**Kick-off: elbow motor for the rental robots**

A robot builder that supplies rental fleets needs an AC servo motor with a pinion, a holding brake and position feedback for axis 3, the elbow. Rented robots change sites often, reverse all day and get knocked. Fleet technicians swap motors on site. We need 4,000 a year, spares included.

**Output.** 1.5 kW at 4,500 rpm from a 400 V drive: 3.2 N m rated, 9.6 N m peak. With the power off, the shaft must hold 6 N m. The brake supply is 24 V ±10%, 1 A at most.

**Gear case, fixed.**
- Bore 80 H7 for a pilot 10 mm long; four M8 screws on a 130 mm circle, driven from the motor side with a straight key.
- An 88 x 2 O-ring comes with the case and needs a groove in our face.
- Pinion: 14 straight teeth, module 1.25, 20 degrees, shift +0.2, lying 41.5 to 55 mm ahead of the mounting face.

**Robot wiring, fixed.** Eight-way 600 V power connector and nine-pin D-sub. The measurement board reads a one-pole-pair resolver at 7 V, 10 kHz. The 24 V circuits must stay safely separated from the 400 V ones.

**Room and mass.** Within 130 x 130 mm, and 225 mm behind the mounting face, leads excepted. 7.5 kg at most.

**Surroundings.** Still air at up to 45 °C under the robot's cover, which keeps out dust and splashes. Gear oil stands against the front and must not enter.

**Hard use.** 20,000 running hours at rated load, and shocks of 10 g. A technician must be able to replace the resolver with hand tools while the motor stays on the gear case, without cutting the power leads.

**Our shop.** We are a motor works with machining and winding. We can't grind gear teeth, and one small assembly cell must build about 18 motors a day.

---

**What the elbow asks of the motor**

1. **Loads.** 3.2 N m x 471 rad/s = 1,508 W, so the ratings agree. The pinion's pitch radius is 14 x 1.25 / 2 = 8.75 mm. Peak tooth force is 9.6 / 0.00875 / cos 20° = 1,170 N, acting 48 mm ahead of the mounting face. This force sizes the shaft and the front bearing.

2. **Stator diameter against length.** I take a 50 mm stator bore and a 70 mm stack. Rated shear at the air gap is then about 12 kPa, which suits still air. The 130 mm room would allow a 58 mm bore. Equal torque would need only 50² x 70 / 58² = 52 mm of stack, but rotor inertia would rise by about a third (r⁴ x length). An elbow that reverses all day should not carry that.

**A frame that lets a straight key past**

3. **Three pieces and four long bolts.** A one-piece pot would put the rear bearing seat about 150 mm down a bore. I use a front flange, an extruded housing and a rear bracket, so the rear bearing's seat starts only 37 mm inside its casting. Spigots of 89 and 95 mm, H7/js6, line them up. At 4 kN each and a friction of 0.15, the four M4 bolts give over 100 N m of friction at the joints, against 9.6 N m.

4. **Notched corners.** An M8 head on the 130 mm circle comes within 39.5 mm of the centre planes. The housing's corners are notched back to 33 mm and the bracket's to 34.5 mm, so head and key pass.

5. **Materials.** The flange is A356, gravity die-cast, because its 11 mm plate is too thick for pressure die casting. The bracket has thinner walls and many bosses, so it is die-cast in A380. The housing is 6063-T6 extrusion, with notches, bolt ways and the stator's tab groove all in the section.

**Torque without moving air**

6. **Winding.** There are twelve slots and ten poles. At 375 Hz the stack needs thin sheet: 200 laminations of 0.35 mm M270-35A. Twelve separately wound segments would hold more copper, but the cell would have over 200 segments a day to join, and every seam can disturb the bore. I stamp whole rings and wind them by needle, 28 turns of 1 mm wire a tooth, with 2.2 mm left between coils for the needle. Copper fills about half of each coil's section, which is dense and needs a winding trial.

7. **Heat.** A phase has about 20 m of wire, 0.63 ohm hot. At an estimated 4.9 A, copper loss is 3 x 4.9² x 0.63 = 45 W. Epoxy potting and a shrink fit carry it to the housing. The stack is 0.145 to 0.18 mm oversize. Aluminium outgrows it by 0.001 mm/K, so about 0.05 mm remains at 110 °C. The price is hoop stress: up to 0.18 / 90 x 70,000 = 140 MPa, and near 195 MPa where the tab groove thins the wall from 5.5 to 3.95 mm. That is over the 170 MPa at which the softest 6063-T6 may yield, and the notched corners are hardly thicker, at 4.15 mm. Before release the housing needs thicker walls there or a stronger alloy, such as 6082-T6.

8. **Rotor.** Two neodymium rings replace twenty or more separate arcs. They sit on a steel core in 0.15 mm of elastic silicone, because the core grows with heat and the rings don't. A glass band holds them, which leaves a 0.7 mm air gap.

**A pinion we cannot grind**

9. **Separate pinion.** Cut on the shaft, the teeth would have a 14.9 mm root in front of an 18.5 mm neck, and the hob could not run out. The whole shaft would also have to suit case hardening. I make the pinion in 16MnCr5 with a 12 mm shank pressed into the 42CrMo4 shaft. The shank is ground after hardening, gripped by the teeth, so the two run true within 0.02 mm. With 0.03 mm of press the 12 mm contact gives roughly 48 N m at a friction of 0.12. A cross pin through collar and shaft clocks the pinion's forked end before the seat starts to press.

10. **Bearings and shaft.** A 6204 locates the shaft and a 6202 floats, 158.5 mm apart. The front one carries 1,170 x (1 + 56.25 / 158.5) = 1,585 N at peak and 528 N at rated torque. Life at rated load is (13,500 / 528)³ million turns, or 62,000 h at 4,500 rpm. The highest nominal bending stress is about 86 MPa, in the 19.6 mm relief beside the front bearing.

11. **Loose seats when hot.** At 60 K of rise the 47 mm aluminium seat gains 0.03 mm on the bearing. The front outer ring is therefore bonded and clamped by a plate; the rear one has an O-ring against creep and a wave spring behind it.

12. **Oil.** A double-lip FKM seal runs on an induction-hardened land. The land is 19.95 mm, so the 20 mm bearing passes it unscored.

**Holding the arm with the power off**

13. **Brake type.** A permanent-magnet brake can close again if the coil's field is too strong, which is awkward with 24 V ±10% and a hot coil. Springs avoid that. Six springs of 61 N on two faces at 27 mm mean radius hold 0.35 x 366 x 0.027 x 2 = 6.9 N m.

14. **Gap.** The spacers are 8.0 mm long, the armature 4.8 and the disc 3.0, which leaves 0.2 mm. Their tolerances alone give 0.16 to 0.24 mm.

15. **Place.** Behind the rear bearing the brake would be easier to reach, but the resolver would hang far from its support. I put the brake ahead of the bearing. The 35 mm bearing passes the disc's 35.8 mm bore and the brake body's 37 mm bore, so bracket and brake slide over the finished rotor.

**Leads and resolver**

16. **Separation.** The 24 V wires have their own cord clamp, sleeve and plug row. The thermistors have reinforced insulation. Earth has its own screw on the bracket.

17. **Resolver access.** A drawn steel cup with two screws covers the bought size 15 resolver. Its lead slot is open to the rim, so the cup lifts off past the leads. In the works, direct current in two phases holds the rotor while the resolver's zero is set. On the robot that would need the brake open, and only the current would then hold up the forearm, which could drop on the technician. So each resolver, spares included, has a line scribed at its own zero in a jig that holds its rotor by the keyway. The bracket is scribed opposite that line once the motor's zero is set. A spare is then set line to line, with the brake shut. Lines 0.5 mm out of step would turn the zero by 0.5 / 18.4 rad = 1.6°, or 7.8° electrical with five pole pairs, and cost about 1% of the torque.

**Making**
- Flange, bracket: cast, then turned or milled. The bracket's register and its brake, bearing and resolver seats are cut in one set-up.
- Housing: sawn, bored in one chucking, anodised with ends and bores masked.
- Laminations: progressive die. Bobbin ends: moulded PPS-GF40. Slot liners: folded PET.
- Shaft, core, hub, collar, balance rings, brake body, spacers: turned.
- Armature, brake plate, bearing plate: laser-cut; the first two are then ground.
- Friction disc: pressed in bakelite friction compound, faced to thickness.
- Tie bolts: headed, thread-rolled. Brake springs: coiled.
- Bought: bearings, seal, magnets, resolver, brake coil, thermistors, connectors, keys, standard screws.

**Assembly**
1. Bond, insulate and wind the stack; shrink the housing on and pot it.
2. Build, band, magnetise and balance the rotor; add brake hub and rear bearing.
3. Fit the front bearing and plate to the flange, then rotor, circlip, seal, collar, pin and pinion.
4. Guide the rotor into the stator on a fixture.
5. Screw the closed brake into the bracket, slide the bracket on, and turn the pinion until the spline drops in.
6. Tighten the tie bolts crosswise; snap in the cord clamps.
7. Fit the resolver, set its zero and scribe the bracket opposite its line, then fit cover, earth and plugs.

**Check against the brief**
- Room: met, 115 x 115 mm of 130 x 130, and 200 mm of 225 behind the face.
- Mass: met, 6.7 kg of 7.5.
- Gear case, pinion and connector interfaces: met, with an 80 h7 pilot 10 mm long, holes on 130 mm, a groove for the 88 x 2 ring, 14 teeth 41.5 to 55 mm ahead, and an eight-way and a nine-pin plug. Key access: met.
- 1.5 kW, 3.2 and 9.6 N m at 45 °C: to be tested. Much of the heat must leave through the flange. The open brake adds 18 W, and the iron loss at 375 Hz must still be worked out.
- Holding 6 N m: 6.9 N m calculated; to be tested, since it rests on a friction of 0.35.
- Brake supply: 0.75 A, or 0.83 A at +10%, against 1 A: met. Release at 21.6 V with a hot coil: to be tested. I estimate 0.11 mm of wear allowance at 110 °C and less when hotter.
- 20,000 h: met for bearing fatigue, and for the shaft: 86 / 3 = 29 MPa at rated torque is 116 MPa even with a notch factor of 4, and tempered 42CrMo4 endures about 400. Grease, seal and pinion flanks, which stay as hobbed and hardened, are to be tested.
- 10 g: 6.7 kg taken at 100 mm from the flange adds at most about 700 N to a tie bolt, in the worst direction, against 4 kN of preload, so the frame is met. Resolver and leads are to be tested.
- Oil: to be tested. Circuit separation: built in; high-voltage test to follow.
- Resolver replacement: not met yet. Hand tools reach it in place, and the zero lines set it with the brake shut; how closely they bring the zero back is to be tested. The service instructions have the forearm propped first, as the brake's spare 6.9 - 6 = 0.9 N m won't resist a spanner on the resolver's nut. Even then the shaft needs a hex socket in its end to hold it by; the model has only a centre hole there.
- Shop: no gear teeth to grind, met. 18 motors a day: not shown; the cell's times for winding and potting must be worked out.

I accept one more weak spot: taking the bracket off means cutting and renewing the cord clamps. Two others stay open. The friction disc may creep, though it bears only 0.2 MPa; how far that widens the gap must be measured hot and set against the wear allowance. The changed housing needs a shrink trial, with the softest housings allowed and a check of the grip at 110 °C.

design.py (build123d, millimetres) builds the pieces and their assembly, and ends with product, the parts list, where each made piece names the folder of its shop programs. Part 1 of 3:

FILE: design.py
"""AC servo motor with pinion for the elbow of an industrial robot: 1.5 kW, 12 slots, 10 poles, spring brake, resolver."""

import math

from build123d import *


# Every piece of the motor has the shaft's axis as its z, pointing to the rear, and y up.
# A size that ends in _AT is a station: the distance behind the mounting face.
AXIS_HEIGHT = 57.5
REGISTER_PLAY = 0.07  # off the spigot that carries the brake
SEAT_PRESS = 0.03  # on the seats of pinion, rotor core and brake hub
FLANGE_STOCK, STOCK = 1.3, 0.6  # on the machined faces of the gravity-cast flange and the die-cast bracket
CAST_R = 1
LEAD_IN = 0.5
M3_CORE, M3_CLEAR, M4_CORE, M4_CLEAR = 2.5, 3.4, 3.3, 4.5

# Bearings 6204 and 6202: bore, outside, width
FRONT_BORE, FRONT_OD, FRONT_W = 20, 47, 14
REAR_BORE, REAR_OD, REAR_W = 15, 35, 11
FRONT_BEARING_AT, REAR_BEARING_AT = 1, 161
WAVE_OD, WAVE_ID, WAVE_T, WAVE_HIGH = REAR_OD - 0.04, 29, 0.45, 2  # split, so that it clings in the seat; free height 4.1, 77 to 103 N over the rotor's end float of +/-0.3
BOND_GROOVE_W, BOND_GROOVE_DEPTH, BOND_NOTCH_D = 5, 0.15, 2.5  # adhesive enters by a notch and fills a groove round the front outer ring
CREEP_CORD, CREEP_GROOVE_D, CREEP_GROOVE_W, CREEP_AT = 1.5, 37.5, 2, REAR_BEARING_AT + REAR_W / 2  # an O-ring, squeezed 17%, keeps the floating outer ring from creeping
CLIP_T, CLIP_GROOVE_D, CLIP_GROOVE_W = 1.2, 19, 1.3  # DIN 471 for a 20 shaft
SEAL_OD, SEAL_W, SEAL_AT = 42, 7, -2.5  # DIN 3760; the station of its back

# Front flange
FLANGE, FLANGE_T, FLANGE_CUT, FLANGE_DRAFT = 115, 11, 11, 1.5
PILOT_D, PILOT_L, PILOT_CHAMFER = 80, 10, 0.8  # h7, for the gear case
RECESS_OD, RECESS_ID, RECESS_DEPTH = 71, 52, 3
RING_GROOVE_D, RING_GROOVE_W, RING_GROOVE_DEPTH = 91, 3, 1.5  # for the gear case's O-ring 88 x 2
MOUNT_CIRCLE, MOUNT_D, MOUNT_SINK = 130, 9, 11  # four M8 screws
TIE_X, TIE_Y = 45, 29
TIE_HEAD_D, TIE_HEAD_H, TIE_SOCKET, TIE_SOCKET_DEPTH = 7, 4, 3, 2.2  # as ISO 4762 M4
TIE_L, TIE_SHANK_D, TIE_THREAD_L = 168, 3.55, 14
TIE_RECESS_D, TIE_RECESS_DEPTH = 8, 2.5
SEAL_SHOULDER_D = 39
SPIGOT_L, SPIGOT_ID = 3, 82
HUB_D, POCKET_STEP_D, POCKET_FLOOR_AT, POCKET_STEP_AT = 56, 72, -2, 5
PLATE_OD, PLATE_ID, PLATE_T, PLATE_CIRCLE, PLATE_NIP = 72, 41, 2, 59, 0.2
PLATE_SCREW_L, PLATE_TAP, PLATE_DRILL = 10, 9, 11.5
BOSS_D, RIB_W = 9, 3
PLATE_AT = FRONT_BEARING_AT + FRONT_W
HUB_END_AT = PLATE_AT - PLATE_NIP

# Housing
HOUSING, HOUSING_FLAT, HOUSING_L, NOTCH_R = 101, 66, 113, 6
GROOVE_PITCH, GROOVE_W, GROOVE_DEPTH = 52, 3.5, 1.5
TIE_HOLE_D, EXTRUDED_BORE = 4.6, 87.5
TAB_W, TAB_H, TAB_PLAY = 4, 1.2, 0.35  # each lamination's tab clocks the stator in a groove of the housing, and the potting fills the play
FRONT_REGISTER_D, REAR_REGISTER_D, REAR_REGISTER_L = 89, 95, 2.5  # both H7/js6, since they centre the rotor in the stator

# Rear bracket, measured at its parting line
BRACKET, BRACKET_FLAT, BRACKET_L, NOTCH_CHAMFER = 103, 69, 54, 5
BRACKET_AT = FLANGE_T + HOUSING_L
BACK_AT = BRACKET_AT + BRACKET_L
ROOF, RAMP_FOOT, RAMP_L = 55, 51, 7.5
PARTING, FRONT_DRAFT, REAR_DRAFT = 44, 0.7, 1.5
STEP, STEP_X, PAD_W = 46.5, 39.5, 48
BACK_WALL, ROOM_D, ROOM_DRAFT = 3, 92.5, 1.3
BAY_W, BAY_TOP, BAY_REACH, SIDE_BAY_H, TIE_CORE_D = 61, 48.5, 46.5, 47, 6.6
REGISTER_DEPTH, WAVE_SHOULDER_D = 3, 28
BEARING_BOSS_D, BOSS_HEIGHT, SMALL_BOSS_D = 44, 7, 6
BRAKE_TAP, BRAKE_CORE, SMALL_TAP, SMALL_DRILL = 8.2, 9.5, 8, 9
PHASE_HOLE, CONTROL_HOLE = (23, 39.5), (11, 41)  # each in a straight line with its leads' way past the brake
PHASE_BUSH, CONTROL_BUSH = (10, 9, 2, 13, 5.6, 14, 5), (8, 7.3, 1.6, 11, 4.8, 12, 3.8)  # strain relief bushings: hole, across its flats, thickest panel, head, head's height, length, cord
PANEL_MARGIN = 0.4  # the wall at a bushing lies between the die's halves, and may come so much thicker than drawn
EARTH_HOLE = (0, 36)
LABEL_L, LABEL_W, LABEL_T, LABEL_AT = 54, 31, 0.1, 157

# Stator
STATOR_D, STATOR_BORE, STATOR_AT = 90, 50, 32
STATOR_SHRINK = 0.18  # the bore outgrows the stack by 0.001 a kelvin: the loosest fit is 0.05 tight at 110 C, and holds to 160 C
SHEET_T, SHEETS, SLOTS = 0.35, 200, 12
STACK = round(SHEETS * SHEET_T)
TOOTH_W, TOOTH_NECK, TOOTH_ROOT = 7, 27.5, 39  # neck and root: from the axis, along the tooth
SLOT_MOUTH, MOUTH_END, SLOT_R = 2.5, 26, 0.5
PEG_CIRCLE, PEG_HOLE_D, PEG_D, PEG_L = 84, 2.5, 2.4, 2.5
LINER_T, LINER_LIP, LINER_OVERHANG = 0.25, 2.4, 1.8
LINER_L = STACK + 2 * LINER_OVERHANG
BOBBIN_BASE, BOBBIN_T, CHEEK_T, BOBBIN_FOOT = 2, 3.2, 1.3, 43.8
INNER_CHEEK, OUTER_CHEEK = (26.3, 11.6, 7), (38.9, 19, 9)  # from the axis, width, height
COIL_FROM, COIL_TO, COIL_BUILD = 27.9, 38.6, 2.6  # leaves 2.2 between two coils for the winding needle
WIRE_D, TURNS = 1, 28  # cold, 0.73 N m an ampere and 199 V at 4,500 rpm
COIL_END_ANGLE = 5  # a coil's two ends rise so far to either side of its tooth
# Four coils in series make a phase: its teeth from the lead to the star point, the way round, and the radius of the lane that its links lie in
PHASES = [((2, 3, 8, 9), 1, 33.3), ((1, 0, 7, 6), -1, 31), ((11, 10, 5, 4), -1, 35.6)]
STAR_LANE, SPLICE_R, SENSOR_LANE, LEAD_LANE = 28.7, 37, 37.9, 42.5
LINK_D, LINK_BEND, LEAD_BEND = 1.4, 4.2, 6.6  # a link is the winding wire in a glass sleeve
LINK_AT, LEAD_AT = 114.5, 117  # links and leads lie on two levels
SENSOR, SENSOR_ANGLES, SENSOR_AT = (3, 2.15, 8), (75, 135, 195), STATOR_AT + STACK + 2  # one bead between two coils of each phase
POTTING_COVER, POTTING_END_AT = 1, 119  # resin over the front end windings, and the station of its rear face
PHASE_EXITS, SENSOR_EXITS = (63, 57, 51), (73, 77)  # the angles at which the leads leave the resin and pass the brake

# Rotor
MAGNET_OD, MAGNET_BORE, MAGNET_L, MAGNETS, BAND_T = 48, 42, 34.7, 2, 0.3  # rings, bonded blank, and then magnetised with ten poles that are clocked to the keyways
GLUE_LINE = 0.15  # the core swells with heat, and the rings don't
CORE_D, CORE_BORE = MAGNET_BORE - 2 * GLUE_LINE, 24
BALANCE_D, BALANCE_T, BALANCE_PRESS = 47, 4, 0.05  # brass loses 0.02 of its press at 120 C
BALANCE_BORE = CORE_BORE + SEAT_PRESS - BALANCE_PRESS
CORE_KEY, HUB_KEY, RESOLVER_KEY = (8, 7, 40, 4, 3.3), (6, 6, 14, 3.5, 2.8), (3, 3, 10, 1.8, 1.4)  # DIN 6885 A: width, height, length, depth in shaft and hub

# Pinion, collar and shaft end
PINION_MODULE, PINION_TEETH, PINION_SHIFT, PINION_W, PINION_CHAMFER = 1.25, 14, 0.2, 13.5, 1.2
PINION_AT, BACKLASH = -55, 0.08
PINION_D = PINION_MODULE * (PINION_TEETH + 2 + 2 * PINION_SHIFT)
SHANK_D, SHANK_L, SOCKET_DEPTH = 12, 36, 37.5
PRESS_L, SHANK_PLAY, FORK_W, FORK_L = 14, 0.04, 3.1, 18  # the shank's loose, forked end takes the cross pin, and so clocks it, before its seat begins to press
CENTRE_D, CENTRE_SINK, CENTRE_DEPTH = 2.5, 5.3, 5  # DIN 332 A
NECK_D, NECK_AT = 18.5, PINION_AT + PINION_W
COLLAR_D, COLLAR_BORE, COLLAR_W, COLLAR_AT, COLLAR_CHAMFER = 23, 19, 6, -24, 0.7
COLLAR_PLAY = 0.04  # the pinion's shank swells the seat by half of this
SEAL_LAND_D = 19.95  # the front bearing passes without scoring it
PIN_D, PIN_L, PIN_AT = 3, 22, COLLAR_AT + COLLAR_W / 2

# Brake: it holds 6.9 N m. Its gap is 0.15 to 0.24 when new; at 21.6 V the coil overcomes the springs across 0.31 at 155 C and 0.35 at 110 C, which leaves 0.11 for wear
BRAKE_D, BRAKE_BORE, BRAKE_L, BRAKE_BACK_AT = 80, 37, 28, 163
BRAKE_PILOT_D, BRAKE_PILOT_L = 42, 3
BRAKE_CIRCLE = 71
SPRING_ANGLES, FIXING_ANGLES, SPACER_ANGLES = range(0, 360, 60), (30, 150, 270), (90, 210, 330)
WELL_OD, WELL_ID, WELL_DEPTH = 62, 50, 23
BRAKE_LEAD_R, BRAKE_LEAD_ANGLE, BRAKE_LEAD_D = 28, 75, 4
AIR_GAP, ARMATURE_T, DISC_T, BRAKE_PLATE_T, PLATE_BORE = 0.2, 4.8, 3, 3.8, 42  # the bore clears the hub's teeth wherever the armature floats on its spacers
DISC_D, DISC_BORE, DISC_CHAMFER = 64, REAR_OD + 0.8, 0.8  # between the spacers it can stray by 1 at most, which its bore and lead-in take up
SPACER_D, SPACER_CHAMFER, SPACER_PLAY, HEAD_NOTCH_W = 6, 0.3, 0.4, 8.5
SPACER_L = AIR_GAP + ARMATURE_T + DISC_T
SPRING_OD, SPRING_WIRE, SPRING_COILS, SPRING_FREE = 6, 1.1, 12, 24  # 61 N each as fitted
SPRING_POCKET_D, SPRING_POCKET_DEPTH = 6.5, 18
SPRING_L = SPRING_POCKET_DEPTH + AIR_GAP
SPACER_SCREW_L, SPACER_TAP, SPACER_DRILL, SINK_D = 20, 9.5, 12, 6.8
BRAKE_SCREW_L = 35
SPLINE_MODULE, SPLINE_TEETH, SPLINE_PLAY, SPLINE_CHAMFER = 1.25, 30, 0.1, 1
SPLINE_D = SPLINE_MODULE * (SPLINE_TEETH + 2)
BRAKE_HUB_BORE, BRAKE_HUB_L, BRAKE_HUB_AT = 20, 16, 117
BRAKE_FACE_AT = BRAKE_BACK_AT - BRAKE_L
ARMATURE_AT = BRAKE_FACE_AT - AIR_GAP - ARMATURE_T
DISC_AT = ARMATURE_AT - DISC_T
BRAKE_PLATE_AT = DISC_AT - BRAKE_PLATE_T

# Resolver, size 15
RESOLVER_D, RESOLVER_L, RESOLVER_BORE, RESOLVER_ROTOR_D = 36.83, 16.1, 10, 20.4
RESOLVER_SEAT, RESOLVER_GROOVE_D, RESOLVER_LAND, RESOLVER_GROOVE_W = 1.4, 34.4, 2.4, 2
RESOLVER_AT, RESOLVER_PLAY, RESOLVER_LEAD_IN = BACK_AT - RESOLVER_SEAT, 0.01, 0.3
CLAMP_CIRCLE, CLAMP_T, CLAMP_NIP = 44, 2.2, 0.15
CLAMP_FACE_D = 51  # the clamps stand on a milled face, which holds the seat's depth within 0.1, so that they always nip the stator
NUT_AT, NUT_PITCH, NUT_T = RESOLVER_AT + RESOLVER_L, 0.75, 5
ZERO_LINE_L, ZERO_LINE_W, ZERO_LINE_DEPTH, ZERO_LINE_ANGLE = 5, 0.3, 0.1, 45  # scribed on each resolver at its own zero, and on the bracket opposite, so that a spare is set with the brake shut

# Feedback housing
COVER_D, COVER_L, COVER_T, COVER_R = 52, 22, 0.8, 1.6
COVER_RIM_D, COVER_CIRCLE, COVER_EAR_D = 59, 64, 9
COVER_SLOT_W, COVER_SLOT_Z, COVER_MOUTH_W, COVER_MOUTH_Z = 6, 8.5, 10, 2.6  # the leads' slot is open to the rim, so that the cup lifts off them
STICKER_W, STICKER_ARC, STICKER_FROM, STICKER_AT = 11, 70, 192, 183  # the resolver's label, on the cup's lower side

# Shaft: diameter and last station of each step, from the pinion's end
SHAFT_STEPS = {
    "neck": (NECK_D, COLLAR_AT),
    "collar seat": (COLLAR_BORE - COLLAR_PLAY, COLLAR_AT + COLLAR_W),
    "seal land": (SEAL_LAND_D, SEAL_AT),
    "front journal": (FRONT_BORE, PLATE_AT),
    "shoulder": (28, STATOR_AT - BALANCE_T),
    "core seat": (CORE_BORE + SEAT_PRESS, STATOR_AT + STACK + BALANCE_T + 1),
    "waist": (23, BRAKE_HUB_AT),
    "hub seat": (BRAKE_HUB_BORE + SEAT_PRESS, BRAKE_HUB_AT + BRAKE_HUB_L + 1),
    "rear shoulder": (19.5, REAR_BEARING_AT),
    "rear journal": (REAR_BORE, REAR_BEARING_AT + REAR_W),
    "resolver shoulder": (13.5, RESOLVER_AT),
    "resolver seat": (RESOLVER_BORE - RESOLVER_PLAY, NUT_AT - 1),
    "thread": (RESOLVER_BORE, NUT_AT + NUT_T + 0.5),
}
SHAFT_END_AT = SHAFT_STEPS["thread"][1]
SHAFT_CHAMFER, RELIEF_W, RELIEF_DEPTH, THREAD_RELIEF_D = 0.3, 2, 0.2, 8.8
# Reliefs for the grinding wheel, the circlip's groove and the thread's relief: first station, width, diameter
SHAFT_GROOVES = [
    (FRONT_BEARING_AT - CLIP_GROOVE_W, CLIP_GROOVE_W, CLIP_GROOVE_D),
    (PLATE_AT - RELIEF_W, RELIEF_W, FRONT_BORE - 2 * RELIEF_DEPTH),
    (STATOR_AT - BALANCE_T, RELIEF_W / 2, CORE_BORE - 2 * RELIEF_DEPTH),
    (BRAKE_HUB_AT, RELIEF_W / 2, BRAKE_HUB_BORE - 2 * RELIEF_DEPTH),
    (REAR_BEARING_AT, RELIEF_W, REAR_BORE - 2 * RELIEF_DEPTH),
    (RESOLVER_AT, RELIEF_W / 2, RESOLVER_BORE - 2 * RELIEF_DEPTH),
    (NUT_AT - RELIEF_W + 0.3, RELIEF_W, THREAD_RELIEF_D),
]
CORE_KEY_AT, HUB_KEY_AT, RESOLVER_KEY_AT = STATOR_AT + STACK / 2, BRAKE_HUB_AT + BRAKE_HUB_L / 2 + 0.5, RESOLVER_AT + RESOLVER_L / 2 - 0.5
KEYWAYS = [(CORE_KEY, CORE_BORE, CORE_KEY_AT), (HUB_KEY, BRAKE_HUB_BORE, HUB_KEY_AT), (RESOLVER_KEY, RESOLVER_BORE, RESOLVER_KEY_AT)]

# Plugs and leads
PLUG_W, PLUG_H, PLUG_BODY_L, PLUG_L, PLUG_WALL = 27, 17, 24, 44, 2
PLUG_WAYS = [(y, z) for z in (3.2, -3.2) for y in (-7.5, -2.5, 2.5, 7.5)]  # phases and earth above the plug's wall, the 24 V circuits below it
CONTACT_SINK, CONTACT_L = 4, 29  # the contacts lie deep in their ways: 11 of creepage between the rows
DSUB_W, DSUB_H, DSUB_HOLES, DSUB_BACK = 30.8, 12.5, 25, 9  # shell size E
DSUB_PINS = [(2.77 * i, 1.42) for i in (-2, -1, 0, 1, 2)] + [(2.77 * i, -1.42) for i in (-1.5, -0.5, 0.5, 1.5)]
PHASE_WIRE, BRAKE_WIRE, SENSOR_WIRE, RESOLVER_WIRE = 2.2, 1.2, 0.9, 0.9
POWER_SLEEVE, THIN_SLEEVE, SIGNAL_SLEEVE = 8, 3.6, 4.6
LUG_T, LUG_REACH, LUG_TILT, LUG_L, LOCK_WASHER_T = 0.8, 6, 27, 15, 0.9
SIGNAL_BUNDLE, GROMMET_D, GROMMET_PANEL, GROMMET_LIP, GROMMET_TAIL_D, GROMMET_TAIL_L = 3, 9, 1.5, 1, 5, 4.2
STRAP_W, STRAP_T, STRAP_HEAD = 2.5, 1, (5, 3.6, 4.7)  # a cable tie squeezes the grommet's tail onto the resolver's leads, and takes a pull on them

BOTTOM = (Align.CENTER, Align.CENTER, Align.MIN)
TOP = (Align.CENTER, Align.CENTER, Align.MAX)
FLIP = Rot(180, 0, 0)


def polar(radius, angle):
    return radius * math.cos(math.radians(angle)), radius * math.sin(math.radians(angle))


def on_circle(diameter, angles):
    return [polar(diameter / 2, a) for a in angles]


def at_height(points, z):
    return [(x, y, z) for x, y in points]


DIAGONALS = (45, 135, 225, 315)
MOUNT_HOLES = on_circle(MOUNT_CIRCLE, DIAGONALS)
PLATE_HOLES = on_circle(PLATE_CIRCLE, DIAGONALS)
TIE_HOLES = [(TIE_X, TIE_Y), (-TIE_X, TIE_Y), (-TIE_X, -TIE_Y), (TIE_X, -TIE_Y)]
SPRING_HOLES = on_circle(BRAKE_CIRCLE, SPRING_ANGLES)
FIXING_HOLES = on_circle(BRAKE_CIRCLE, FIXING_ANGLES)
SPACER_HOLES = on_circle(BRAKE_CIRCLE, SPACER_ANGLES)
CLAMP_HOLES = on_circle(CLAMP_CIRCLE, (0, 180))
COVER_HOLES = on_circle(COVER_CIRCLE, (0, 180))
BUSHES = [(PHASE_HOLE, PHASE_BUSH), (CONTROL_HOLE, CONTROL_BUSH)]
SENSORS = [Rot(0, 0, a) * Pos(SENSOR_LANE, 0, SENSOR_AT) for a in SENSOR_ANGLES]


def section(points, radius=0, rounded=()):
    """Half section through (r, z) points, for a revolve; the points numbered in rounded get the radius."""
    with BuildSketch() as half:
        Polygon(*points, align=None)
        if rounded:
            fillet([v for v in half.vertices() if any(math.dist((v.X, v.Y), points[i]) < 1e-6 for i in rounded)], radius)
    return Plane.XZ * half.sketch


def ring_section(od, bore, length, outer=LEAD_IN, inner=LEAD_IN):
    """Half section of a ring that is chamfered outside and in at both ends."""
    R, r = od / 2, bore / 2
    return section([(r + inner, 0), (R - outer, 0), (R, outer), (R, length - outer), (R - outer, length), (r + inner, length), (r, length - inner), (r, inner)])


def centre_hole(z, way):
    """Half section of a 60 degree centre hole in the end face at z; way is +1 or -1, into the metal."""
    cone = (CENTRE_SINK - CENTRE_D) / 2 * math.sqrt(3)
    point = CENTRE_D / 2 * math.tan(math.radians(20))
    return section([(0, z), (CENTRE_SINK / 2, z), (CENTRE_D / 2, z + way * cone), (CENTRE_D / 2, z + way * CENTRE_DEPTH), (0, z + way * (CENTRE_DEPTH + point))])


def flank(module, teeth, shift, thinning, radii):
    """(radius, half angle) of a 20 degree involute tooth at each of the radii."""
    pitch, alpha = module * teeth / 2, math.radians(20)
    half = (module * (math.pi / 2 + 2 * shift * math.tan(alpha)) - thinning) / (2 * pitch) + math.tan(alpha) - alpha
    rolls = [math.acos(min(pitch * math.cos(alpha) / r, 1)) for r in radii]
    return [(r, math.degrees(half - math.tan(a) + a)) for r, a in zip(radii, rolls)]


def gear_outline(module, teeth, shift, thinning):
    """External teeth, the first one centred on +x, drawn a little past the tip circle so that the blank forms the tips."""
    root, tip = module * (teeth / 2 + shift - 1.25), module * (teeth / 2 + shift + 1.05)
    start = max(module * teeth / 2 * math.cos(math.radians(20)), root + 0.4 * module)
    side = flank(module, teeth, shift, thinning, (start, (start + tip) / 2, tip))
    foot, step = side[0][1] + math.degrees(0.2 * module / root), 360 / teeth
    with BuildSketch() as outline:
        with BuildLine():
            for a in (step * i for i in range(teeth)):
                rising, falling = [polar(r, a - h) for r, h in side], [polar(r, a + h) for r, h in side[::-1]]
                Line(polar(root, a - foot), rising[0])
                ThreePointArc(*rising)
                Line(rising[-1], falling[0])
                ThreePointArc(*falling)
                Line(falling[-1], polar(root, a + foot))
                ThreePointArc(polar(root, a + foot), polar(root, a + step / 2), polar(root, a + step - foot))
        make_face()
    return outline.sketch


def spline_bore():
    """Corners of the friction disc's splined bore; its smallest circle clears the rear bearing."""
    pitch = SPLINE_MODULE * SPLINE_TEETH / 2
    side = flank(SPLINE_MODULE, SPLINE_TEETH, 0, -SPLINE_PLAY, (DISC_BORE / 2, pitch + 0.3, SPLINE_D / 2 + 0.3))
    tooth = [(r, -h) for r, h in side] + side[::-1]
    return [polar(r, 360 / SPLINE_TEETH * i + h) for i in range(SPLINE_TEETH) for r, h in tooth]


def flatted(diameter, flats):
    """A circle with two flats, which face +x and -x."""
    with BuildSketch() as outline:
        Circle(diameter / 2)
        Rectangle(flats, 2 * diameter, mode=Mode.INTERSECT)
    return outline.sketch


def notched_square(size, flat, top):
    """Corners of a square whose four corners are notched for the key of the mounting screws."""
    a, f = size / 2, flat / 2
    return [(a, -f), (a, f), (f, f), (f, top), (-f, top), (-f, f), (-a, f), (-a, -f), (-f, -f), (-f, -a), (f, -a), (f, -f)]


# ---------------------------------------------------------------- frame


def flange_casting():
    """The front flange as it leaves the die, which parts at the mounting face."""
    stock = FLANGE_STOCK
    front, rear, hub_end = -PILOT_L - stock, FLANGE_T + stock, HUB_END_AT + stock
    floor, spigot_end = RECESS_DEPTH - PILOT_L, FLANGE_T + SPIGOT_L + stock
    pilot, spigot = PILOT_D / 2 + stock, FRONT_REGISTER_D / 2 + stock
    seal, shoulder, seat = SEAL_OD / 2 - stock, SEAL_SHOULDER_D / 2 - stock, FRONT_OD / 2 - stock
    with BuildPart() as casting:
        with BuildSketch(Plane.XY.offset(-stock)) as plate:
            Rectangle(FLANGE, FLANGE)
            chamfer(plate.vertices(), FLANGE_CUT)
            fillet(plate.vertices(), 2)
        extrude(amount=rear + stock, taper=FLANGE_DRAFT)
        Cylinder(spigot - 1, 3 * rear, mode=Mode.SUBTRACT)
        revolve(section([
            (spigot + 3, -stock), (pilot + 0.3, -stock), (pilot, front),  # pilot
            (RECESS_OD / 2 + 0.2, front), (RECESS_OD / 2 - 0.2, floor), (RECESS_ID / 2 + 0.2, floor), (RECESS_ID / 2 - 0.2, front),  # recess
            (seal + 0.2, front), (seal - 0.2, SEAL_AT - stock), (shoulder + 0.1, SEAL_AT - stock), (shoulder - 0.1, -stock),  # seal bore
            (shoulder + 0.1, FRONT_BEARING_AT + stock), (seat - 0.3, FRONT_BEARING_AT + stock), (seat + 0.3, hub_end),  # bearing bore
            (HUB_D / 2, hub_end), (HUB_D / 2 + 0.8, POCKET_FLOOR_AT), (POCKET_STEP_D / 2 - 0.5, POCKET_FLOOR_AT),  # hub and pocket
            (POCKET_STEP_D / 2, POCKET_STEP_AT), (SPIGOT_ID / 2 - 0.5, POCKET_STEP_AT), (SPIGOT_ID / 2, spigot_end),
            (spigot, spigot_end), (spigot + 0.2, rear), (spigot + 3, rear),  # spigot
        ], CAST_R, (1, 4, 5, 8, 12, 15, 16, 17, 18, 21)), Axis.Z)
        with BuildSketch(Plane.XY.offset(hub_end)):  # bosses for the bearing plate's screws
            with Locations(*PLATE_HOLES):
                Circle(BOSS_D / 2)
        extrude(amount=POCKET_FLOOR_AT - 1 - hub_end, taper=-2)
        with BuildSketch(Plane.XY.offset(FLANGE_T - 1)):  # ribs from the bosses to the rim
            with PolarLocations((PLATE_CIRCLE + SPIGOT_ID) / 4 + 1, 4, DIAGONALS[0]):
                Rectangle((SPIGOT_ID - PLATE_CIRCLE) / 2, RIB_W)
        extrude(amount=POCKET_FLOOR_AT - FLANGE_T + 0.5, taper=-2)
    return casting.part


def make_front_flange():
    far, spigot, end = FLANGE, FRONT_REGISTER_D / 2, FLANGE_T + SPIGOT_L
    seal, shoulder, seat, c = SEAL_OD / 2, SEAL_SHOULDER_D / 2, FRONT_OD / 2, LEAD_IN
    with BuildPart() as flange:
        add(flange_casting())
        revolve(section([  # the turned faces
            (seal + c, -PILOT_L), (PILOT_D / 2 - PILOT_CHAMFER, -PILOT_L), (PILOT_D / 2, PILOT_CHAMFER - PILOT_L), (PILOT_D / 2, 0), (far, 0),
            (far, FLANGE_T), (spigot, FLANGE_T), (spigot, end - c), (spigot - c, end), (SPIGOT_ID / 2 - 2, end), (SPIGOT_ID / 2 - 2, HUB_END_AT),
            (seat + c, HUB_END_AT), (seat, HUB_END_AT - c), (seat, FRONT_BEARING_AT), (shoulder, FRONT_BEARING_AT),
            (shoulder, SEAL_AT), (seal, SEAL_AT), (seal, 2 * c - PILOT_L),
        ]), Axis.Z, mode=Mode.INTERSECT)
        with Locations((0, 0, FRONT_BEARING_AT + FRONT_W / 2)):  # the adhesive's groove, and its notch
            Cylinder(seat + BOND_GROOVE_DEPTH, BOND_GROOVE_W, mode=Mode.SUBTRACT)
            with Locations((0, seat)):
                Cylinder(BOND_NOTCH_D / 2, FRONT_W, align=BOTTOM, mode=Mode.SUBTRACT)
        with BuildSketch():
            Circle((RING_GROOVE_D + RING_GROOVE_W) / 2)
            Circle((RING_GROOVE_D - RING_GROOVE_W) / 2, mode=Mode.SUBTRACT)
        extrude(amount=RING_GROOVE_DEPTH, mode=Mode.SUBTRACT)
        with Locations(*[Pos(x, y) * Rot(180, 0, 0) for x, y in MOUNT_HOLES]):
            CounterSinkHole(MOUNT_D / 2, MOUNT_SINK / 2, counter_sink_angle=90)
        with Locations(*[Pos(x, y) * Rot(180, 0, 0) for x, y in TIE_HOLES]):  # M4 through
            CounterBoreHole(2, TIE_RECESS_D / 2, TIE_RECESS_DEPTH)
        with Locations(*at_height(PLATE_HOLES, HUB_END_AT)):  # M4
            add(tapped_hole(4, M4_CORE, PLATE_TAP, PLATE_DRILL), mode=Mode.SUBTRACT)
    return flange.part


def tapped_hole(diameter, core, tapped, drilled):
    """The room of a blind tapped hole that runs down from z = 0, with the drill's point."""
    point = core / 2 * math.tan(math.radians(20))
    half = section([(0, 0), (diameter / 2, 0), (diameter / 2, -tapped), (core / 2, -tapped), (core / 2, -drilled), (0, -drilled - point)])
    return Solid.revolve(half.face(), 360, Axis.Z)


def housing_profile():
    """The extrusion's section, with its eight bolt ways and the groove for the stator's tabs."""
    with BuildSketch() as profile:
        Polygon(*notched_square(HOUSING, HOUSING_FLAT, HOUSING / 2), align=None)
        fillet(profile.vertices().filter_by(lambda v: abs(abs(v.X) - abs(v.Y)) < 0.01), NOTCH_R)
        with PolarLocations(HOUSING / 2, 4):
            with Locations((0, GROOVE_PITCH / 2), (0, -GROOVE_PITCH / 2)):
                Rectangle(2 * GROOVE_DEPTH, GROOVE_W, mode=Mode.SUBTRACT)
        fillet(profile.vertices().filter_by(lambda v: max(abs(v.X), abs(v.Y)) > HOUSING / 2 - GROOVE_DEPTH - 0.01), 0.6)
        with Locations(*TIE_HOLES, *[(y, x) for x, y in TIE_HOLES]):
            Circle(TIE_HOLE_D / 2, mode=Mode.SUBTRACT)
        Circle(EXTRUDED_BORE / 2, mode=Mode.SUBTRACT)
        RectangleRounded(TAB_W + 2 * TAB_PLAY, STATOR_D / 2 + TAB_H + TAB_PLAY, 0.4, align=(Align.CENTER, Align.MAX), mode=Mode.SUBTRACT)
    return profile.sketch


def make_housing():
    """z = 0 is its front end."""
    front, rear, shoulder, c = FRONT_REGISTER_D / 2, STATOR_D / 2, STATOR_AT - FLANGE_T, LEAD_IN
    spigot, end = REAR_REGISTER_D / 2, HOUSING_L + REAR_REGISTER_L
    with BuildPart() as housing:
        extrude(housing_profile(), amount=end)
        revolve(section([  # bores, end faces and rear spigot
            (front + c, 0), (HOUSING, 0), (HOUSING, HOUSING_L), (spigot, HOUSING_L), (spigot, end - c), (spigot - c, end),
            (rear + c, end), (rear, end - c), (rear, shoulder), (front, shoulder), (front, c),
        ]), Axis.Z, mode=Mode.INTERSECT)
    return housing.part


def bracket_rooms():
    """The bracket's inside: room for the brake, a way for the leads under the roof, and bays that core the corners out."""
    with BuildSketch() as round_room:
        Circle(ROOM_D / 2)
    with BuildSketch() as upright_bay:
        with Locations((0, (BAY_TOP - BAY_REACH) / 2)):
            RectangleRounded(BAY_W, BAY_TOP + BAY_REACH, 4)
    with BuildSketch() as cross_bay:
        RectangleRounded(2 * BAY_REACH, SIDE_BAY_H, 4)
    rooms = []
    for outline in (round_room, upright_bay, cross_bay):
        with BuildPart() as room:
            extrude(Pos(0, 0, -STOCK) * outline.sketch, amount=BRACKET_L - BACK_WALL + STOCK, taper=ROOM_DRAFT)
            fillet(room.edges().group_by(Axis.Z)[-1], CAST_R)
        rooms.append(room.part)
    return rooms


def bracket_casting():
    """The rear bracket as it leaves the die; z = 0 is its finished front face."""
    floor, seat_z = BRACKET_L - BACK_WALL, BRAKE_BACK_AT - BRACKET_AT
    mouth, bore, shoulder = seat_z - BRAKE_PILOT_L - STOCK, REAR_OD / 2 - STOCK, WAVE_SHOULDER_D / 2
    wave_z = REAR_BEARING_AT + REAR_W + WAVE_HIGH - BRACKET_AT - STOCK
    with BuildPart() as casting:
        with BuildSketch(Plane.XY.offset(PARTING), mode=Mode.PRIVATE) as outline:
            Polygon(*notched_square(BRACKET, BRACKET_FLAT, ROOF), align=None)
            chamfer(outline.vertices().filter_by(lambda v: abs(abs(v.X) - abs(v.Y)) < 0.01), NOTCH_CHAMFER)
            fillet(outline.vertices(), 1.2)
        extrude(-outline.sketch.face(), amount=PARTING + STOCK, taper=FRONT_DRAFT)
        extrude(outline.sketch, amount=BRACKET_L - PARTING, taper=REAR_DRAFT)
        with BuildSketch(Plane.XY.offset(BRACKET_L)):  # stock on the face for the resolver's clamps
            Circle(CLAMP_FACE_D / 2)
            Circle(shoulder, mode=Mode.SUBTRACT)
        extrude(amount=STOCK, taper=30)
        with BuildSketch(Plane.YZ):  # ramp up to the roof
            with Locations((RAMP_FOOT, 0)):
                rise = ROOF - RAMP_FOOT - 0.5
                Polygon((-rise, -RAMP_L), (2 * rise, -RAMP_L), (2 * rise, 2 * RAMP_L), align=None)
        extrude(amount=BRACKET, both=True, mode=Mode.SUBTRACT)
        with BuildSketch(Plane.XY.offset(STEP)):  # steps for the heads of the tie bolts
            with GridLocations(2 * STEP_X + 20, PAD_W + 20, 2, 2):
                RectangleRounded(20, 20, 3)
        extrude(amount=BRACKET_L - STEP + 1, taper=-2, mode=Mode.SUBTRACT)
        add(bracket_rooms(), mode=Mode.SUBTRACT)
        with BuildSketch(Plane.XY.offset(mouth)):  # bearing boss
            Circle(BEARING_BOSS_D / 2)
        extrude(amount=floor + 1 - mouth, taper=-2)
        with BuildSketch(Plane.XY.offset(seat_z - STOCK)):  # posts for the brake
            with Locations(*FIXING_HOLES):
                Circle(BOSS_D / 2)
        extrude(amount=floor + 1 - seat_z + STOCK, taper=-2)
        with BuildSketch(Plane.XY.offset(seat_z + 2)):  # ribs from boss to wall
            with PolarLocations((BEARING_BOSS_D + ROOM_D) / 4, 3, FIXING_ANGLES[0]):
                Rectangle((ROOM_D - BEARING_BOSS_D) / 2 + 1, RIB_W)
        extrude(amount=floor - seat_z - 1, taper=-2)
        with BuildSketch(Plane.XY.offset(floor - BOSS_HEIGHT)):  # bosses for the clamps, the feedback housing and the earth screw
            with PolarLocations((CLAMP_CIRCLE + COVER_CIRCLE) / 4, 2):
                SlotCenterToCenter((COVER_CIRCLE - CLAMP_CIRCLE) / 2, SMALL_BOSS_D)
            with Locations(EARTH_HOLE):
                Circle(BOSS_D / 2)
        extrude(amount=BOSS_HEIGHT + 1, taper=-3)
        floors = casting.faces().filter_by(Plane.XY).filter_by(lambda f: abs(f.center().Z - floor) < 0.01)
        fillet(floors.edges().filter_by(lambda e: math.hypot((e @ 0.5).X, (e @ 0.5).Y) < BRAKE_D / 2 + 1.5), CAST_R)
        revolve(section([(0, mouth), (bore + 0.3, mouth), (bore - 0.3, wave_z), (shoulder - 0.2, wave_z), (shoulder - 0.3, floor), (shoulder, BRACKET_L), (0, BRACKET_L)], CAST_R, (2,)), Axis.Z, mode=Mode.SUBTRACT)
        with Locations(*at_height(TIE_HOLES, -STOCK)):
            Cone(TIE_CORE_D / 2, M4_CLEAR / 2, STEP + STOCK, align=BOTTOM, mode=Mode.SUBTRACT)
        with Locations(*at_height(FIXING_HOLES, seat_z - STOCK), (*EARTH_HOLE, floor - BOSS_HEIGHT)):  # cored for M4
            Cone(M4_CORE / 2 + 0.15, M4_CORE / 2 - 0.05, BRAKE_CORE + STOCK, align=BOTTOM, mode=Mode.SUBTRACT)
        for place, (hole, flats, panel, *_) in BUSHES:  # the wall is thinned for each bushing's barb
            extrude(Pos(*place, BRACKET_L - panel + PANEL_MARGIN) * flatted(hole + 2, flats + 1.5), amount=-BACK_WALL, taper=-4, mode=Mode.SUBTRACT)
            extrude(Pos(*place, BRACKET_L) * flatted(hole, flats), amount=-BACK_WALL, taper=-3, mode=Mode.SUBTRACT)
    return casting.part


def make_rear_bracket():
    seat_z, c = BRAKE_BACK_AT - BRACKET_AT, LEAD_IN
    mouth, wave_z = seat_z - BRAKE_PILOT_L + c, REAR_BEARING_AT + REAR_W + WAVE_HIGH - BRACKET_AT
    pilot, bore, register, resolver = (BRAKE_PILOT_D - REGISTER_PLAY) / 2, REAR_OD / 2, REAR_REGISTER_D / 2, (RESOLVER_D + RESOLVER_PLAY) / 2
    with BuildPart() as bracket:
        add(bracket_casting())
        split(bisect_by=Plane.XY)
        split(bisect_by=Plane.XY.offset(BRACKET_L), keep=Keep.BOTTOM)
        revolve(section([  # register, seat and pilot of the brake, bearing seat
            (0, 0), (register + c, 0), (register, c), (register, REGISTER_DEPTH), (BRAKE_D / 2 + 1, REGISTER_DEPTH), (BRAKE_D / 2 + 1, seat_z),
            (pilot, seat_z), (pilot, mouth + c), (pilot - c, mouth), (bore + c, mouth), (bore, mouth + c), (bore, wave_z), (0, wave_z),
        ]), Axis.Z, mode=Mode.SUBTRACT)
        with Locations((0, 0, BRACKET_L)):
            Cylinder(resolver, RESOLVER_SEAT, align=TOP, mode=Mode.SUBTRACT)
            Cone(resolver, resolver + RESOLVER_LEAD_IN, RESOLVER_LEAD_IN, align=TOP, mode=Mode.SUBTRACT)
        with Locations(Rot(0, 0, ZERO_LINE_ANGLE) * Pos(RESOLVER_D / 2, 0, BRACKET_L)):  # zero line
            Box(ZERO_LINE_L, ZERO_LINE_W, ZERO_LINE_DEPTH, align=(Align.MIN, Align.CENTER, Align.MAX), mode=Mode.SUBTRACT)
        with Locations((0, 0, CREEP_AT - BRACKET_AT)):
            Cylinder(CREEP_GROOVE_D / 2, CREEP_GROOVE_W, mode=Mode.SUBTRACT)
        with Locations(*at_height(FIXING_HOLES, seat_z)):  # M4
            Cylinder(2, BRAKE_TAP, align=BOTTOM, mode=Mode.SUBTRACT)
        with Locations(*at_height(CLAMP_HOLES + COVER_HOLES, BRACKET_L)):  # M3
            add(tapped_hole(3, M3_CORE, SMALL_TAP, SMALL_DRILL), mode=Mode.SUBTRACT)
        with Locations((*EARTH_HOLE, BRACKET_L)):  # M4 through
            Hole(2, BACK_WALL + BOSS_HEIGHT + 1)
    return bracket.part


def cover_section(reach):
    """Half section of the drawn cup, with its rim out to the radius reach."""
    inner, outer, top = COVER_D / 2 - COVER_T, COVER_D / 2, COVER_L - COVER_T
    with BuildSketch() as half:
        Polygon((0, top), (inner, top), (inner, 0), (reach, 0), (reach, COVER_T), (outer, COVER_T), (outer, COVER_L), (0, COVER_L), align=None)
        for corners, radius in (([(inner, top), (outer, COVER_T)], COVER_R), ([(outer, COVER_L), (inner, 0)], COVER_R + COVER_T)):
            fillet([v for v in half.vertices() if any(math.dist((v.X, v.Y), p) < 1e-6 for p in corners)], radius)
    return Plane.XZ * half.sketch


def cover_slot(below=0):
    """(x, z, corner radius) round the leads' slot, which flares toward the rim."""
    half, mouth = COVER_SLOT_W / 2, COVER_MOUTH_W / 2
    side = [(mouth, -below, 0), (mouth, COVER_MOUTH_Z, 0.5), (half, COVER_MOUTH_Z + mouth - half, 0.5), (half, COVER_SLOT_Z + half, half - 0.1)]
    return side + [(-x, z, r) for x, z, r in side[::-1]]


def rounded_polygon(corners):
    with BuildSketch() as outline:
        Polygon(*[c[:2] for c in corners], align=None)
        for *corner, radius in (c for c in corners if c[2]):
            fillet(outline.vertices().sort_by_distance((*corner, 0))[0], radius)
    return outline.sketch


def make_feedback_housing():
    with BuildPart() as cover:
        revolve(cover_section(COVER_CIRCLE), Axis.Z)
        with BuildSketch() as rim:
            Circle(COVER_RIM_D / 2)
            SlotCenterToCenter(COVER_CIRCLE, COVER_EAR_D)
            fillet(rim.vertices().filter_by(lambda v: abs(math.hypot(v.X, v.Y) - COVER_RIM_D / 2) < 0.01 and abs(v.Y) > 1), 2)
            with Locations(*COVER_HOLES):
                Circle(M3_CLEAR / 2, mode=Mode.SUBTRACT)
        extrude(amount=COVER_L, mode=Mode.INTERSECT)
        extrude(Plane.XZ * rounded_polygon(cover_slot(1)), amount=-COVER_D, mode=Mode.SUBTRACT)
    return cover.part


def make_tie_bolt():
    """z = 0 is the underside of its head. The M4 thread is rolled, so it stands above the shank."""
    head, shank, run_out = TIE_HEAD_D / 2, TIE_SHANK_D / 2, TIE_THREAD_L - TIE_L
    with BuildPart() as bolt:
        revolve(section([(0, -TIE_L), (2, -TIE_L), (2, run_out), (shank, run_out), (shank, 0), (head, 0), (head, TIE_HEAD_H - 0.4), (head - 0.4, TIE_HEAD_H), (0, TIE_HEAD_H)], 0.2, (4,)), Axis.Z)
        with BuildSketch(Plane.XY.offset(TIE_HEAD_H)):
            RegularPolygon(TIE_SOCKET / 2, 6, major_radius=False)
        extrude(amount=-TIE_SOCKET_DEPTH, mode=Mode.SUBTRACT)
    return bolt.part


def make_bearing_plate():
    with BuildPart() as plate:
        with BuildSketch():
            Circle(PLATE_OD / 2)
            Circle(PLATE_ID / 2, mode=Mode.SUBTRACT)
            with Locations(*PLATE_HOLES):
                Circle(M4_CLEAR / 2, mode=Mode.SUBTRACT)
        extrude(amount=PLATE_T)
    return plate.part


# ---------------------------------------------------------------- stator


def slot_corners():
    """Corners of the slot that lies on +x, from its mouth round to its mouth."""
    half = 180 / SLOTS
    on_tooth = lambda u: tuple(Vector(u, TOOTH_W / 2).rotate(Axis.Z, -half))[:2]
    side = [(STATOR_BORE / 2 - 1, -SLOT_MOUTH / 2), (MOUTH_END, -SLOT_MOUTH / 2), on_tooth(TOOTH_NECK), on_tooth(TOOTH_ROOT)]
    return side + [(TOOTH_ROOT / math.cos(math.radians(half)), 0)] + [(x, -y) for x, y in side[::-1]]


def slot_outline():
    with BuildSketch() as slot:
        Polygon(*slot_corners(), align=None)
        fillet(slot.vertices().filter_by(lambda v: v.X > MOUTH_END + 0.1), SLOT_R)
    return slot.sketch


def make_lamination():
    """One ring, wound by needle; such stators are often twelve segments, wound apart and welded"""
    slot = slot_outline()
    with BuildPart() as lamination:
        with BuildSketch():
            Circle((STATOR_D + STATOR_SHRINK) / 2)
            RectangleRounded(TAB_W, STATOR_D / 2 + TAB_H, SLOT_R, align=(Align.CENTER, Align.MAX))
            Circle(STATOR_BORE / 2, mode=Mode.SUBTRACT)
            with PolarLocations(0, SLOTS, 180 / SLOTS):
                add(slot, mode=Mode.SUBTRACT)
            with PolarLocations(PEG_CIRCLE / 2, SLOTS):
                Circle(PEG_HOLE_D / 2, mode=Mode.SUBTRACT)
        extrude(amount=SHEET_T)
    return lamination.part


def liner_corners():
    """Outer corners of a slot liner, from lip to lip."""
    corners = [Vector(p) for p in slot_corners()[1:-1]]
    lip = lambda tip, corner: corner + (tip - corner).normalized() * LINER_LIP
    return [lip(corners[0], corners[1]), *corners[1:-1], lip(corners[-1], corners[-2])]


def make_slot_liner():
    with BuildPart() as liner:
        with BuildSketch():
            with BuildLine():
                FilletPolyline(*liner_corners(), radius=SLOT_R)
                offset(amount=LINER_T, side=Side.LEFT)
            make_face()
        extrude(amount=LINER_L, dir=(0, 0, 1))
    return liner.part


def make_bobbin_end():
    """It lies on the end of the tooth on +x; its base stands between the ends of two slot liners, which its saddle covers."""
    inward = (Align.MIN, Align.CENTER, Align.MIN)
    with BuildPart() as bobbin:
        with Locations((INNER_CHEEK[0] + CHEEK_T / 2, 0, BOBBIN_BASE)):
            Box(OUTER_CHEEK[0] - INNER_CHEEK[0], TOOTH_W + 2 * LINER_T, BOBBIN_T - BOBBIN_BASE, align=inward)
        fillet(bobbin.edges().filter_by(Axis.X).group_by(Axis.Z)[-1], 1)
        with Locations((INNER_CHEEK[0], 0)):
            Box(BOBBIN_FOOT - INNER_CHEEK[0], TOOTH_W - 0.2, BOBBIN_BASE, align=inward)
        for start, width, height in (INNER_CHEEK, OUTER_CHEEK):
            with BuildSketch(Plane.XY.offset(BOBBIN_BASE)):
                with Locations((start + CHEEK_T / 2, 0)):
                    RectangleRounded(CHEEK_T, width, 0.4)
            extrude(amount=height - BOBBIN_BASE, taper=1)
        with Locations((PEG_CIRCLE / 2, 0)):
            Cone(PEG_D / 2 - 0.15, PEG_D / 2, PEG_L, align=TOP)
    return bobbin.part


def make_coil(hollow=True):
    """The winding on the tooth on +x, as the room that its turns fill"""
    width, length = TOOTH_W + 2 * LINER_T, STACK + 2 * BOBBIN_T
    with BuildPart() as coil:
        with BuildSketch(Plane.YZ.offset(COIL_FROM)):
            with Locations((0, STACK / 2)):
                RectangleRounded(width + 2 * COIL_BUILD, length + 2 * COIL_BUILD, COIL_BUILD + 1)
        extrude(amount=COIL_TO - COIL_FROM, taper=-180 / SLOTS)
        if hollow:
            with BuildSketch(Plane.YZ):
                with Locations((0, STACK / 2)):
                    RectangleRounded(width + 0.04, length, 1)
            extrude(amount=STATOR_D, mode=Mode.SUBTRACT)
    return coil.part


def coil_end(radius):
    """Station of the rear end winding's surface at that radius."""
    return STATOR_AT + STACK + BOBBIN_T + COIL_BUILD + (radius - COIL_FROM) * math.tan(math.pi / SLOTS)


def make_thermistor():
    """z = 0 is the end that its two wires leave."""
    with BuildPart() as bead:
        Box(*SENSOR, align=TOP)
        fillet(bead.edges().filter_by(Axis.Z), 0.4)
    return bead.part


def upright(radius, angle, at, way=1):
    """A point of a wire's way, with its direction: along the axis."""
    return Vector(*polar(radius, angle), at), Vector(0, 0, way)


def in_lane(radius, first, last, at):
    """A wire's way round the axis, from one angle to another."""
    steps, way = math.ceil(abs(last - first) / 40), math.copysign(90, last - first)
    return [(Vector(*polar(radius, a), at), Vector(*polar(1, a + way))) for a in (first + (last - first) * i / steps for i in range(steps + 1))]


def link(lane, first, last, foot=None):
    """Up from one angle, along a lane, and down at another."""
    foot, knee, bend = foot or coil_end(lane), LINK_AT - LINK_BEND, math.copysign(math.degrees(LINK_BEND / lane), last - first)
    return [upright(lane, first, foot), upright(lane, first, knee), *in_lane(lane, first + bend, last - bend, LINK_AT), upright(lane, last, knee, -1), upright(lane, last, foot, -1)]


def coil_links():
    """From each coil's finish to the next one's start, each phase in a lane of its own; then the two links of the star point."""
    pitch, ways, ends = 360 / SLOTS, [], []
    for chain, way, lane in PHASES:
        for a, b in zip(chain, chain[1:]):
            first = pitch * a + way * COIL_END_ANGLE
            ways.append(link(lane, first, first + way * (pitch * (way * (b - a) % SLOTS) - 2 * COIL_END_ANGLE)))
        ends.append(pitch * chain[-1] + way * COIL_END_ANGLE)
    first, middle, last = sorted(ends)
    return ways + [link(STAR_LANE, first, middle), link(STAR_LANE, middle + COIL_END_ANGLE, last)]


def phase_ways():
    """From the splice on each phase's first coil to the gap round the brake; the farthest runs round outside the other two."""
    ways, bend = [], math.degrees(LEAD_BEND / LEAD_LANE)
    for (chain, way, _), leaves in zip(PHASES, PHASE_EXITS):
        first = leaves - (leaves - 360 / SLOTS * chain[0] + way * COIL_END_ANGLE) % 360
        between = in_lane(LEAD_LANE, first + 2 * bend, leaves - bend, LEAD_AT) if leaves - first > 3 * bend else []
        ways.append([upright(SPLICE_R, first, coil_end(SPLICE_R)), *between, upright(LEAD_LANE, leaves, LEAD_AT + LEAD_BEND)])
    return ways


def sensor_ways():
    """The three beads lie in series: the wire to the first, the wire back from the last, and the two between them."""
    apart, bend, first, last = math.degrees(0.55 / SENSOR_LANE), math.degrees(LEAD_BEND / SENSOR_LANE), SENSOR_ANGLES[0], SENSOR_ANGLES[-1]
    rise = lambda angle: [upright(SENSOR_LANE, angle, at) for at in (SENSOR_AT, LEAD_AT - LEAD_BEND)]
    leave = [upright(LEAD_LANE, angle, LEAD_AT + LEAD_BEND) for angle in SENSOR_EXITS]
    return [
        [*rise(first - apart), leave[0]],
        [*rise(last + apart), *in_lane(SENSOR_LANE, last + apart - bend, SENSOR_EXITS[1] + 1.5 * bend, LEAD_AT), leave[1]],
        *[link(SENSOR_LANE, a + apart, b - apart, SENSOR_AT) for a, b in zip(SENSOR_ANGLES, SENSOR_ANGLES[1:])],
    ]


def wire_edges(way):
    """A straight, or two arcs that blend, from each point of a way to the next."""
    edges = []
    for (p, t), (q, u) in zip(way, way[1:]):
        chord = q - p
        if chord.cross(t).length < 1e-6:
            edges.append(Edge.make_line(p, q))
            continue
        ahead, turn = chord.dot(t + u), 2 - 2 * t.dot(u)
        leg = chord.dot(chord) / (ahead + math.sqrt(ahead**2 + turn * chord.dot(chord)))
        middle = (p + q + (t - u) * leg) / 2
        edges += [Edge.make_tangent_arc(p, t, middle), Edge.make_tangent_arc(middle, middle - p - t * leg, q)]
    return edges

def wire_room(diameter, way):
    """The wire as a solid, drawn on a little into what it starts and ends on."""
    (start, out), (end, into) = way[0], way[-1]
    path = Wire(wire_edges([(start - out, out), *way, (end + into, into)]))
    return Solid.sweep(Face(Wire.make_circle(diameter / 2, Plane(start - out, z_dir=out))), path)


def make_potting():
    """Cast under vacuum round a mandrel, in the housing: it fills the slots, buries end windings, links and splices, and bonds the stator to the bore.
    z = 0 lies in the mounting face; the resin under the coils and beside the tabs isn't drawn"""
    bore, rear = STATOR_BORE / 2, STATOR_AT + STACK
    front = STATOR_AT - OUTER_CHEEK[2] - POTTING_COVER
    slot, bobbin, liner, coil, bead = slot_outline(), make_bobbin_end(), make_slot_liner(), make_coil(hollow=False), make_thermistor()
    with BuildPart() as potting:
        revolve(section([(bore, front + 2), (COIL_TO, front), (FRONT_REGISTER_D / 2, front), (FRONT_REGISTER_D / 2, STATOR_AT), (bore, STATOR_AT)]), Axis.Z)
        with BuildSketch(Plane.XY.offset(rear)):
            Circle(STATOR_D / 2)
            Circle(bore, mode=Mode.SUBTRACT)
        extrude(amount=POTTING_END_AT - rear)
        with BuildSketch(Plane.XY.offset(STATOR_AT)):
            with PolarLocations(0, SLOTS, 180 / SLOTS):
                add(slot)
            Circle(bore, mode=Mode.SUBTRACT)
        extrude(amount=STACK)
        with PolarLocations(0, SLOTS):
            add([Pos(0, 0, STATOR_AT) * coil, Pos(0, 0, STATOR_AT) * FLIP * bobbin, Pos(0, 0, rear) * bobbin], mode=Mode.SUBTRACT)
            add(Pos(0, 0, STATOR_AT - LINER_OVERHANG) * Rot(0, 0, 180 / SLOTS) * liner, mode=Mode.SUBTRACT)
        add([place * bead for place in SENSORS], mode=Mode.SUBTRACT)
        for diameter, ways in ((LINK_D, coil_links()), (PHASE_WIRE, phase_ways()), (SENSOR_WIRE, sensor_ways())):
            add([wire_room(diameter, way) for way in ways], mode=Mode.SUBTRACT)
    return potting.part


# ---------------------------------------------------------------- rotor


def shaft_outline():
    """(r, z) round the shaft from its front face to its rear face; a low step is a lead-in cone, a high one a chamfered shoulder."""
    steps, c = list(SHAFT_STEPS.values()), SHAFT_CHAMFER
    points = [(NECK_D / 2 - c, NECK_AT), (NECK_D / 2, NECK_AT + c)]
    for (d, z), (e, _) in zip(steps, steps[1:]):
        if abs(e - d) < 1.1:
            points += [(d / 2, z), (e / 2, z + 1)] if e > d else [(d / 2, z - 1), (e / 2, z)]
        elif e > d:
            points += [(d / 2, z), (e / 2 - c, z), (e / 2, z + c)]
        else:
            points += [(d / 2, z - c), (d / 2 - c, z), (e / 2, z)]
    return points + [(RESOLVER_BORE / 2, SHAFT_END_AT - 2 * c), (RESOLVER_BORE / 2 - 2 * c, SHAFT_END_AT)]


def make_shaft():
    """z = 0 lies in the mounting face. The last 5 mm are threaded M10 x 0.75."""
    socket, bottom = SHANK_D / 2, NECK_AT + SOCKET_DEPTH
    with BuildPart() as shaft:
        revolve(section([
            (0, bottom + socket * math.tan(math.radians(20))), (socket, bottom), (socket, NECK_AT + LEAD_IN), (socket + LEAD_IN, NECK_AT),
            *shaft_outline(), (0, SHAFT_END_AT),
        ]), Axis.Z)
        revolve(centre_hole(SHAFT_END_AT, -1), Axis.Z, mode=Mode.SUBTRACT)
        for start, width, diameter in SHAFT_GROOVES:
            with BuildSketch(Plane.XY.offset(start)):
                Circle(CORE_D / 2)
                Circle(diameter / 2, mode=Mode.SUBTRACT)
            extrude(amount=width, mode=Mode.SUBTRACT)
        for (width, _, length, depth, _), seat, middle in KEYWAYS:
            with BuildSketch(Plane.YZ.offset(seat / 2 - depth)):
                with Locations((0, middle)):
                    SlotOverall(length, width, rotation=90)
            extrude(amount=2 * depth, mode=Mode.SUBTRACT)
        with Locations((0, 0, PIN_AT)):
            Cylinder(PIN_D / 2, COLLAR_D, rotation=(0, 90, 0), mode=Mode.SUBTRACT)
    return shaft.part


def make_pinion():
    """z = 0 is its tip. It is a piece of its own, so that the hob runs out."""
    tip, shank, end, c = PINION_D / 2, (SHANK_D + SEAT_PRESS) / 2, PINION_W + SHANK_L, PINION_CHAMFER
    relief, pilot, seat_end = SHANK_D / 2 - RELIEF_DEPTH, (SHANK_D - SHANK_PLAY) / 2, PINION_W + PRESS_L
    with BuildPart() as pinion:
        revolve(section([
            (0, 0), (tip - c, 0), (tip, c), (tip, PINION_W - LEAD_IN), (tip - LEAD_IN, PINION_W),
            (relief, PINION_W), (relief, PINION_W + RELIEF_W), (shank, PINION_W + RELIEF_W), (shank, seat_end), (pilot, seat_end + 1),
            (pilot, end - 1), (pilot - LEAD_IN, end), (0, end),
        ]), Axis.Z)
        extrude(gear_outline(PINION_MODULE, PINION_TEETH, PINION_SHIFT, BACKLASH), amount=end, dir=(0, 0, 1), mode=Mode.INTERSECT)
        revolve(centre_hole(0, 1), Axis.Z, mode=Mode.SUBTRACT)
        with BuildSketch(Plane.YZ):
            with Locations((0, end)):
                SlotOverall(2 * FORK_L, FORK_W, rotation=90)
        extrude(amount=SHANK_D, both=True, mode=Mode.SUBTRACT)
    return pinion.part


def make_collar():
    with BuildPart() as collar:
        revolve(ring_section(COLLAR_D, COLLAR_BORE, COLLAR_W, COLLAR_CHAMFER, SHAFT_CHAMFER), Axis.Z)
        with Locations((0, 0, COLLAR_W / 2)):
            Cylinder(PIN_D / 2, 2 * COLLAR_D, rotation=(0, 90, 0), mode=Mode.SUBTRACT)
    return collar.part


def make_rotor_core():
    with BuildPart() as core:
        revolve(ring_section(CORE_D, CORE_BORE, STACK), Axis.Z)
        Box(CORE_BORE / 2 + CORE_KEY[4], CORE_KEY[0], STACK, align=(Align.MIN, Align.CENTER, Align.MIN), mode=Mode.SUBTRACT)
    return core.part


def make_balance_ring():
    with BuildPart() as ring:
        revolve(ring_section(BALANCE_D, BALANCE_BORE, BALANCE_T, SHAFT_CHAMFER, SHAFT_CHAMFER), Axis.Z)
    return ring.part


def make_magnet():
    with BuildPart() as magnet:
        revolve(ring_section(MAGNET_OD, MAGNET_BORE, MAGNET_L, SHAFT_CHAMFER, SHAFT_CHAMFER), Axis.Z)
    return magnet.part


def make_rotor_band():
    with BuildPart() as band:
        Cylinder(MAGNET_OD / 2 + BAND_T, MAGNETS * MAGNET_L, align=BOTTOM)
        Hole(MAGNET_OD / 2)
    return band.part


# ---------------------------------------------------------------- brake


def make_brake_body():
    """z = 0 is the pole face."""
    R, bore, pilot, c = BRAKE_D / 2, BRAKE_BORE / 2, BRAKE_PILOT_D / 2, LEAD_IN
    with BuildPart() as body:
        revolve(section([
            (bore + c, 0), (R - c, 0), (R, c), (R, BRAKE_L - c), (R - c, BRAKE_L), (pilot + c, BRAKE_L), (pilot, BRAKE_L - c),
            (pilot, BRAKE_L - BRAKE_PILOT_L), (bore, BRAKE_L - BRAKE_PILOT_L), (bore, c),
        ]), Axis.Z)
        with BuildSketch():  # the coil's well
            Circle(WELL_OD / 2)
            Circle(WELL_ID / 2, mode=Mode.SUBTRACT)
        extrude(amount=WELL_DEPTH, mode=Mode.SUBTRACT)
        with Locations(*SPRING_HOLES):
            Cylinder(SPRING_POCKET_D / 2, SPRING_POCKET_DEPTH, align=BOTTOM, mode=Mode.SUBTRACT)
        with Locations(*FIXING_HOLES):
            Hole(M4_CLEAR / 2)
        with Locations(polar(BRAKE_LEAD_R, BRAKE_LEAD_ANGLE)):
            Hole(BRAKE_LEAD_D / 2)
        with Locations(*[Pos(x, y) * Rot(180, 0, 0) for x, y in SPACER_HOLES]):  # M3
            add(tapped_hole(3, M3_CORE, SPACER_TAP, SPACER_DRILL), mode=Mode.SUBTRACT)
    return body.part


def make_brake_coil():
    with BuildPart() as coil:
        Cylinder(WELL_OD / 2 - 0.05, WELL_DEPTH - 0.5, align=BOTTOM)
        Hole(WELL_ID / 2 + 0.05)
    return coil.part
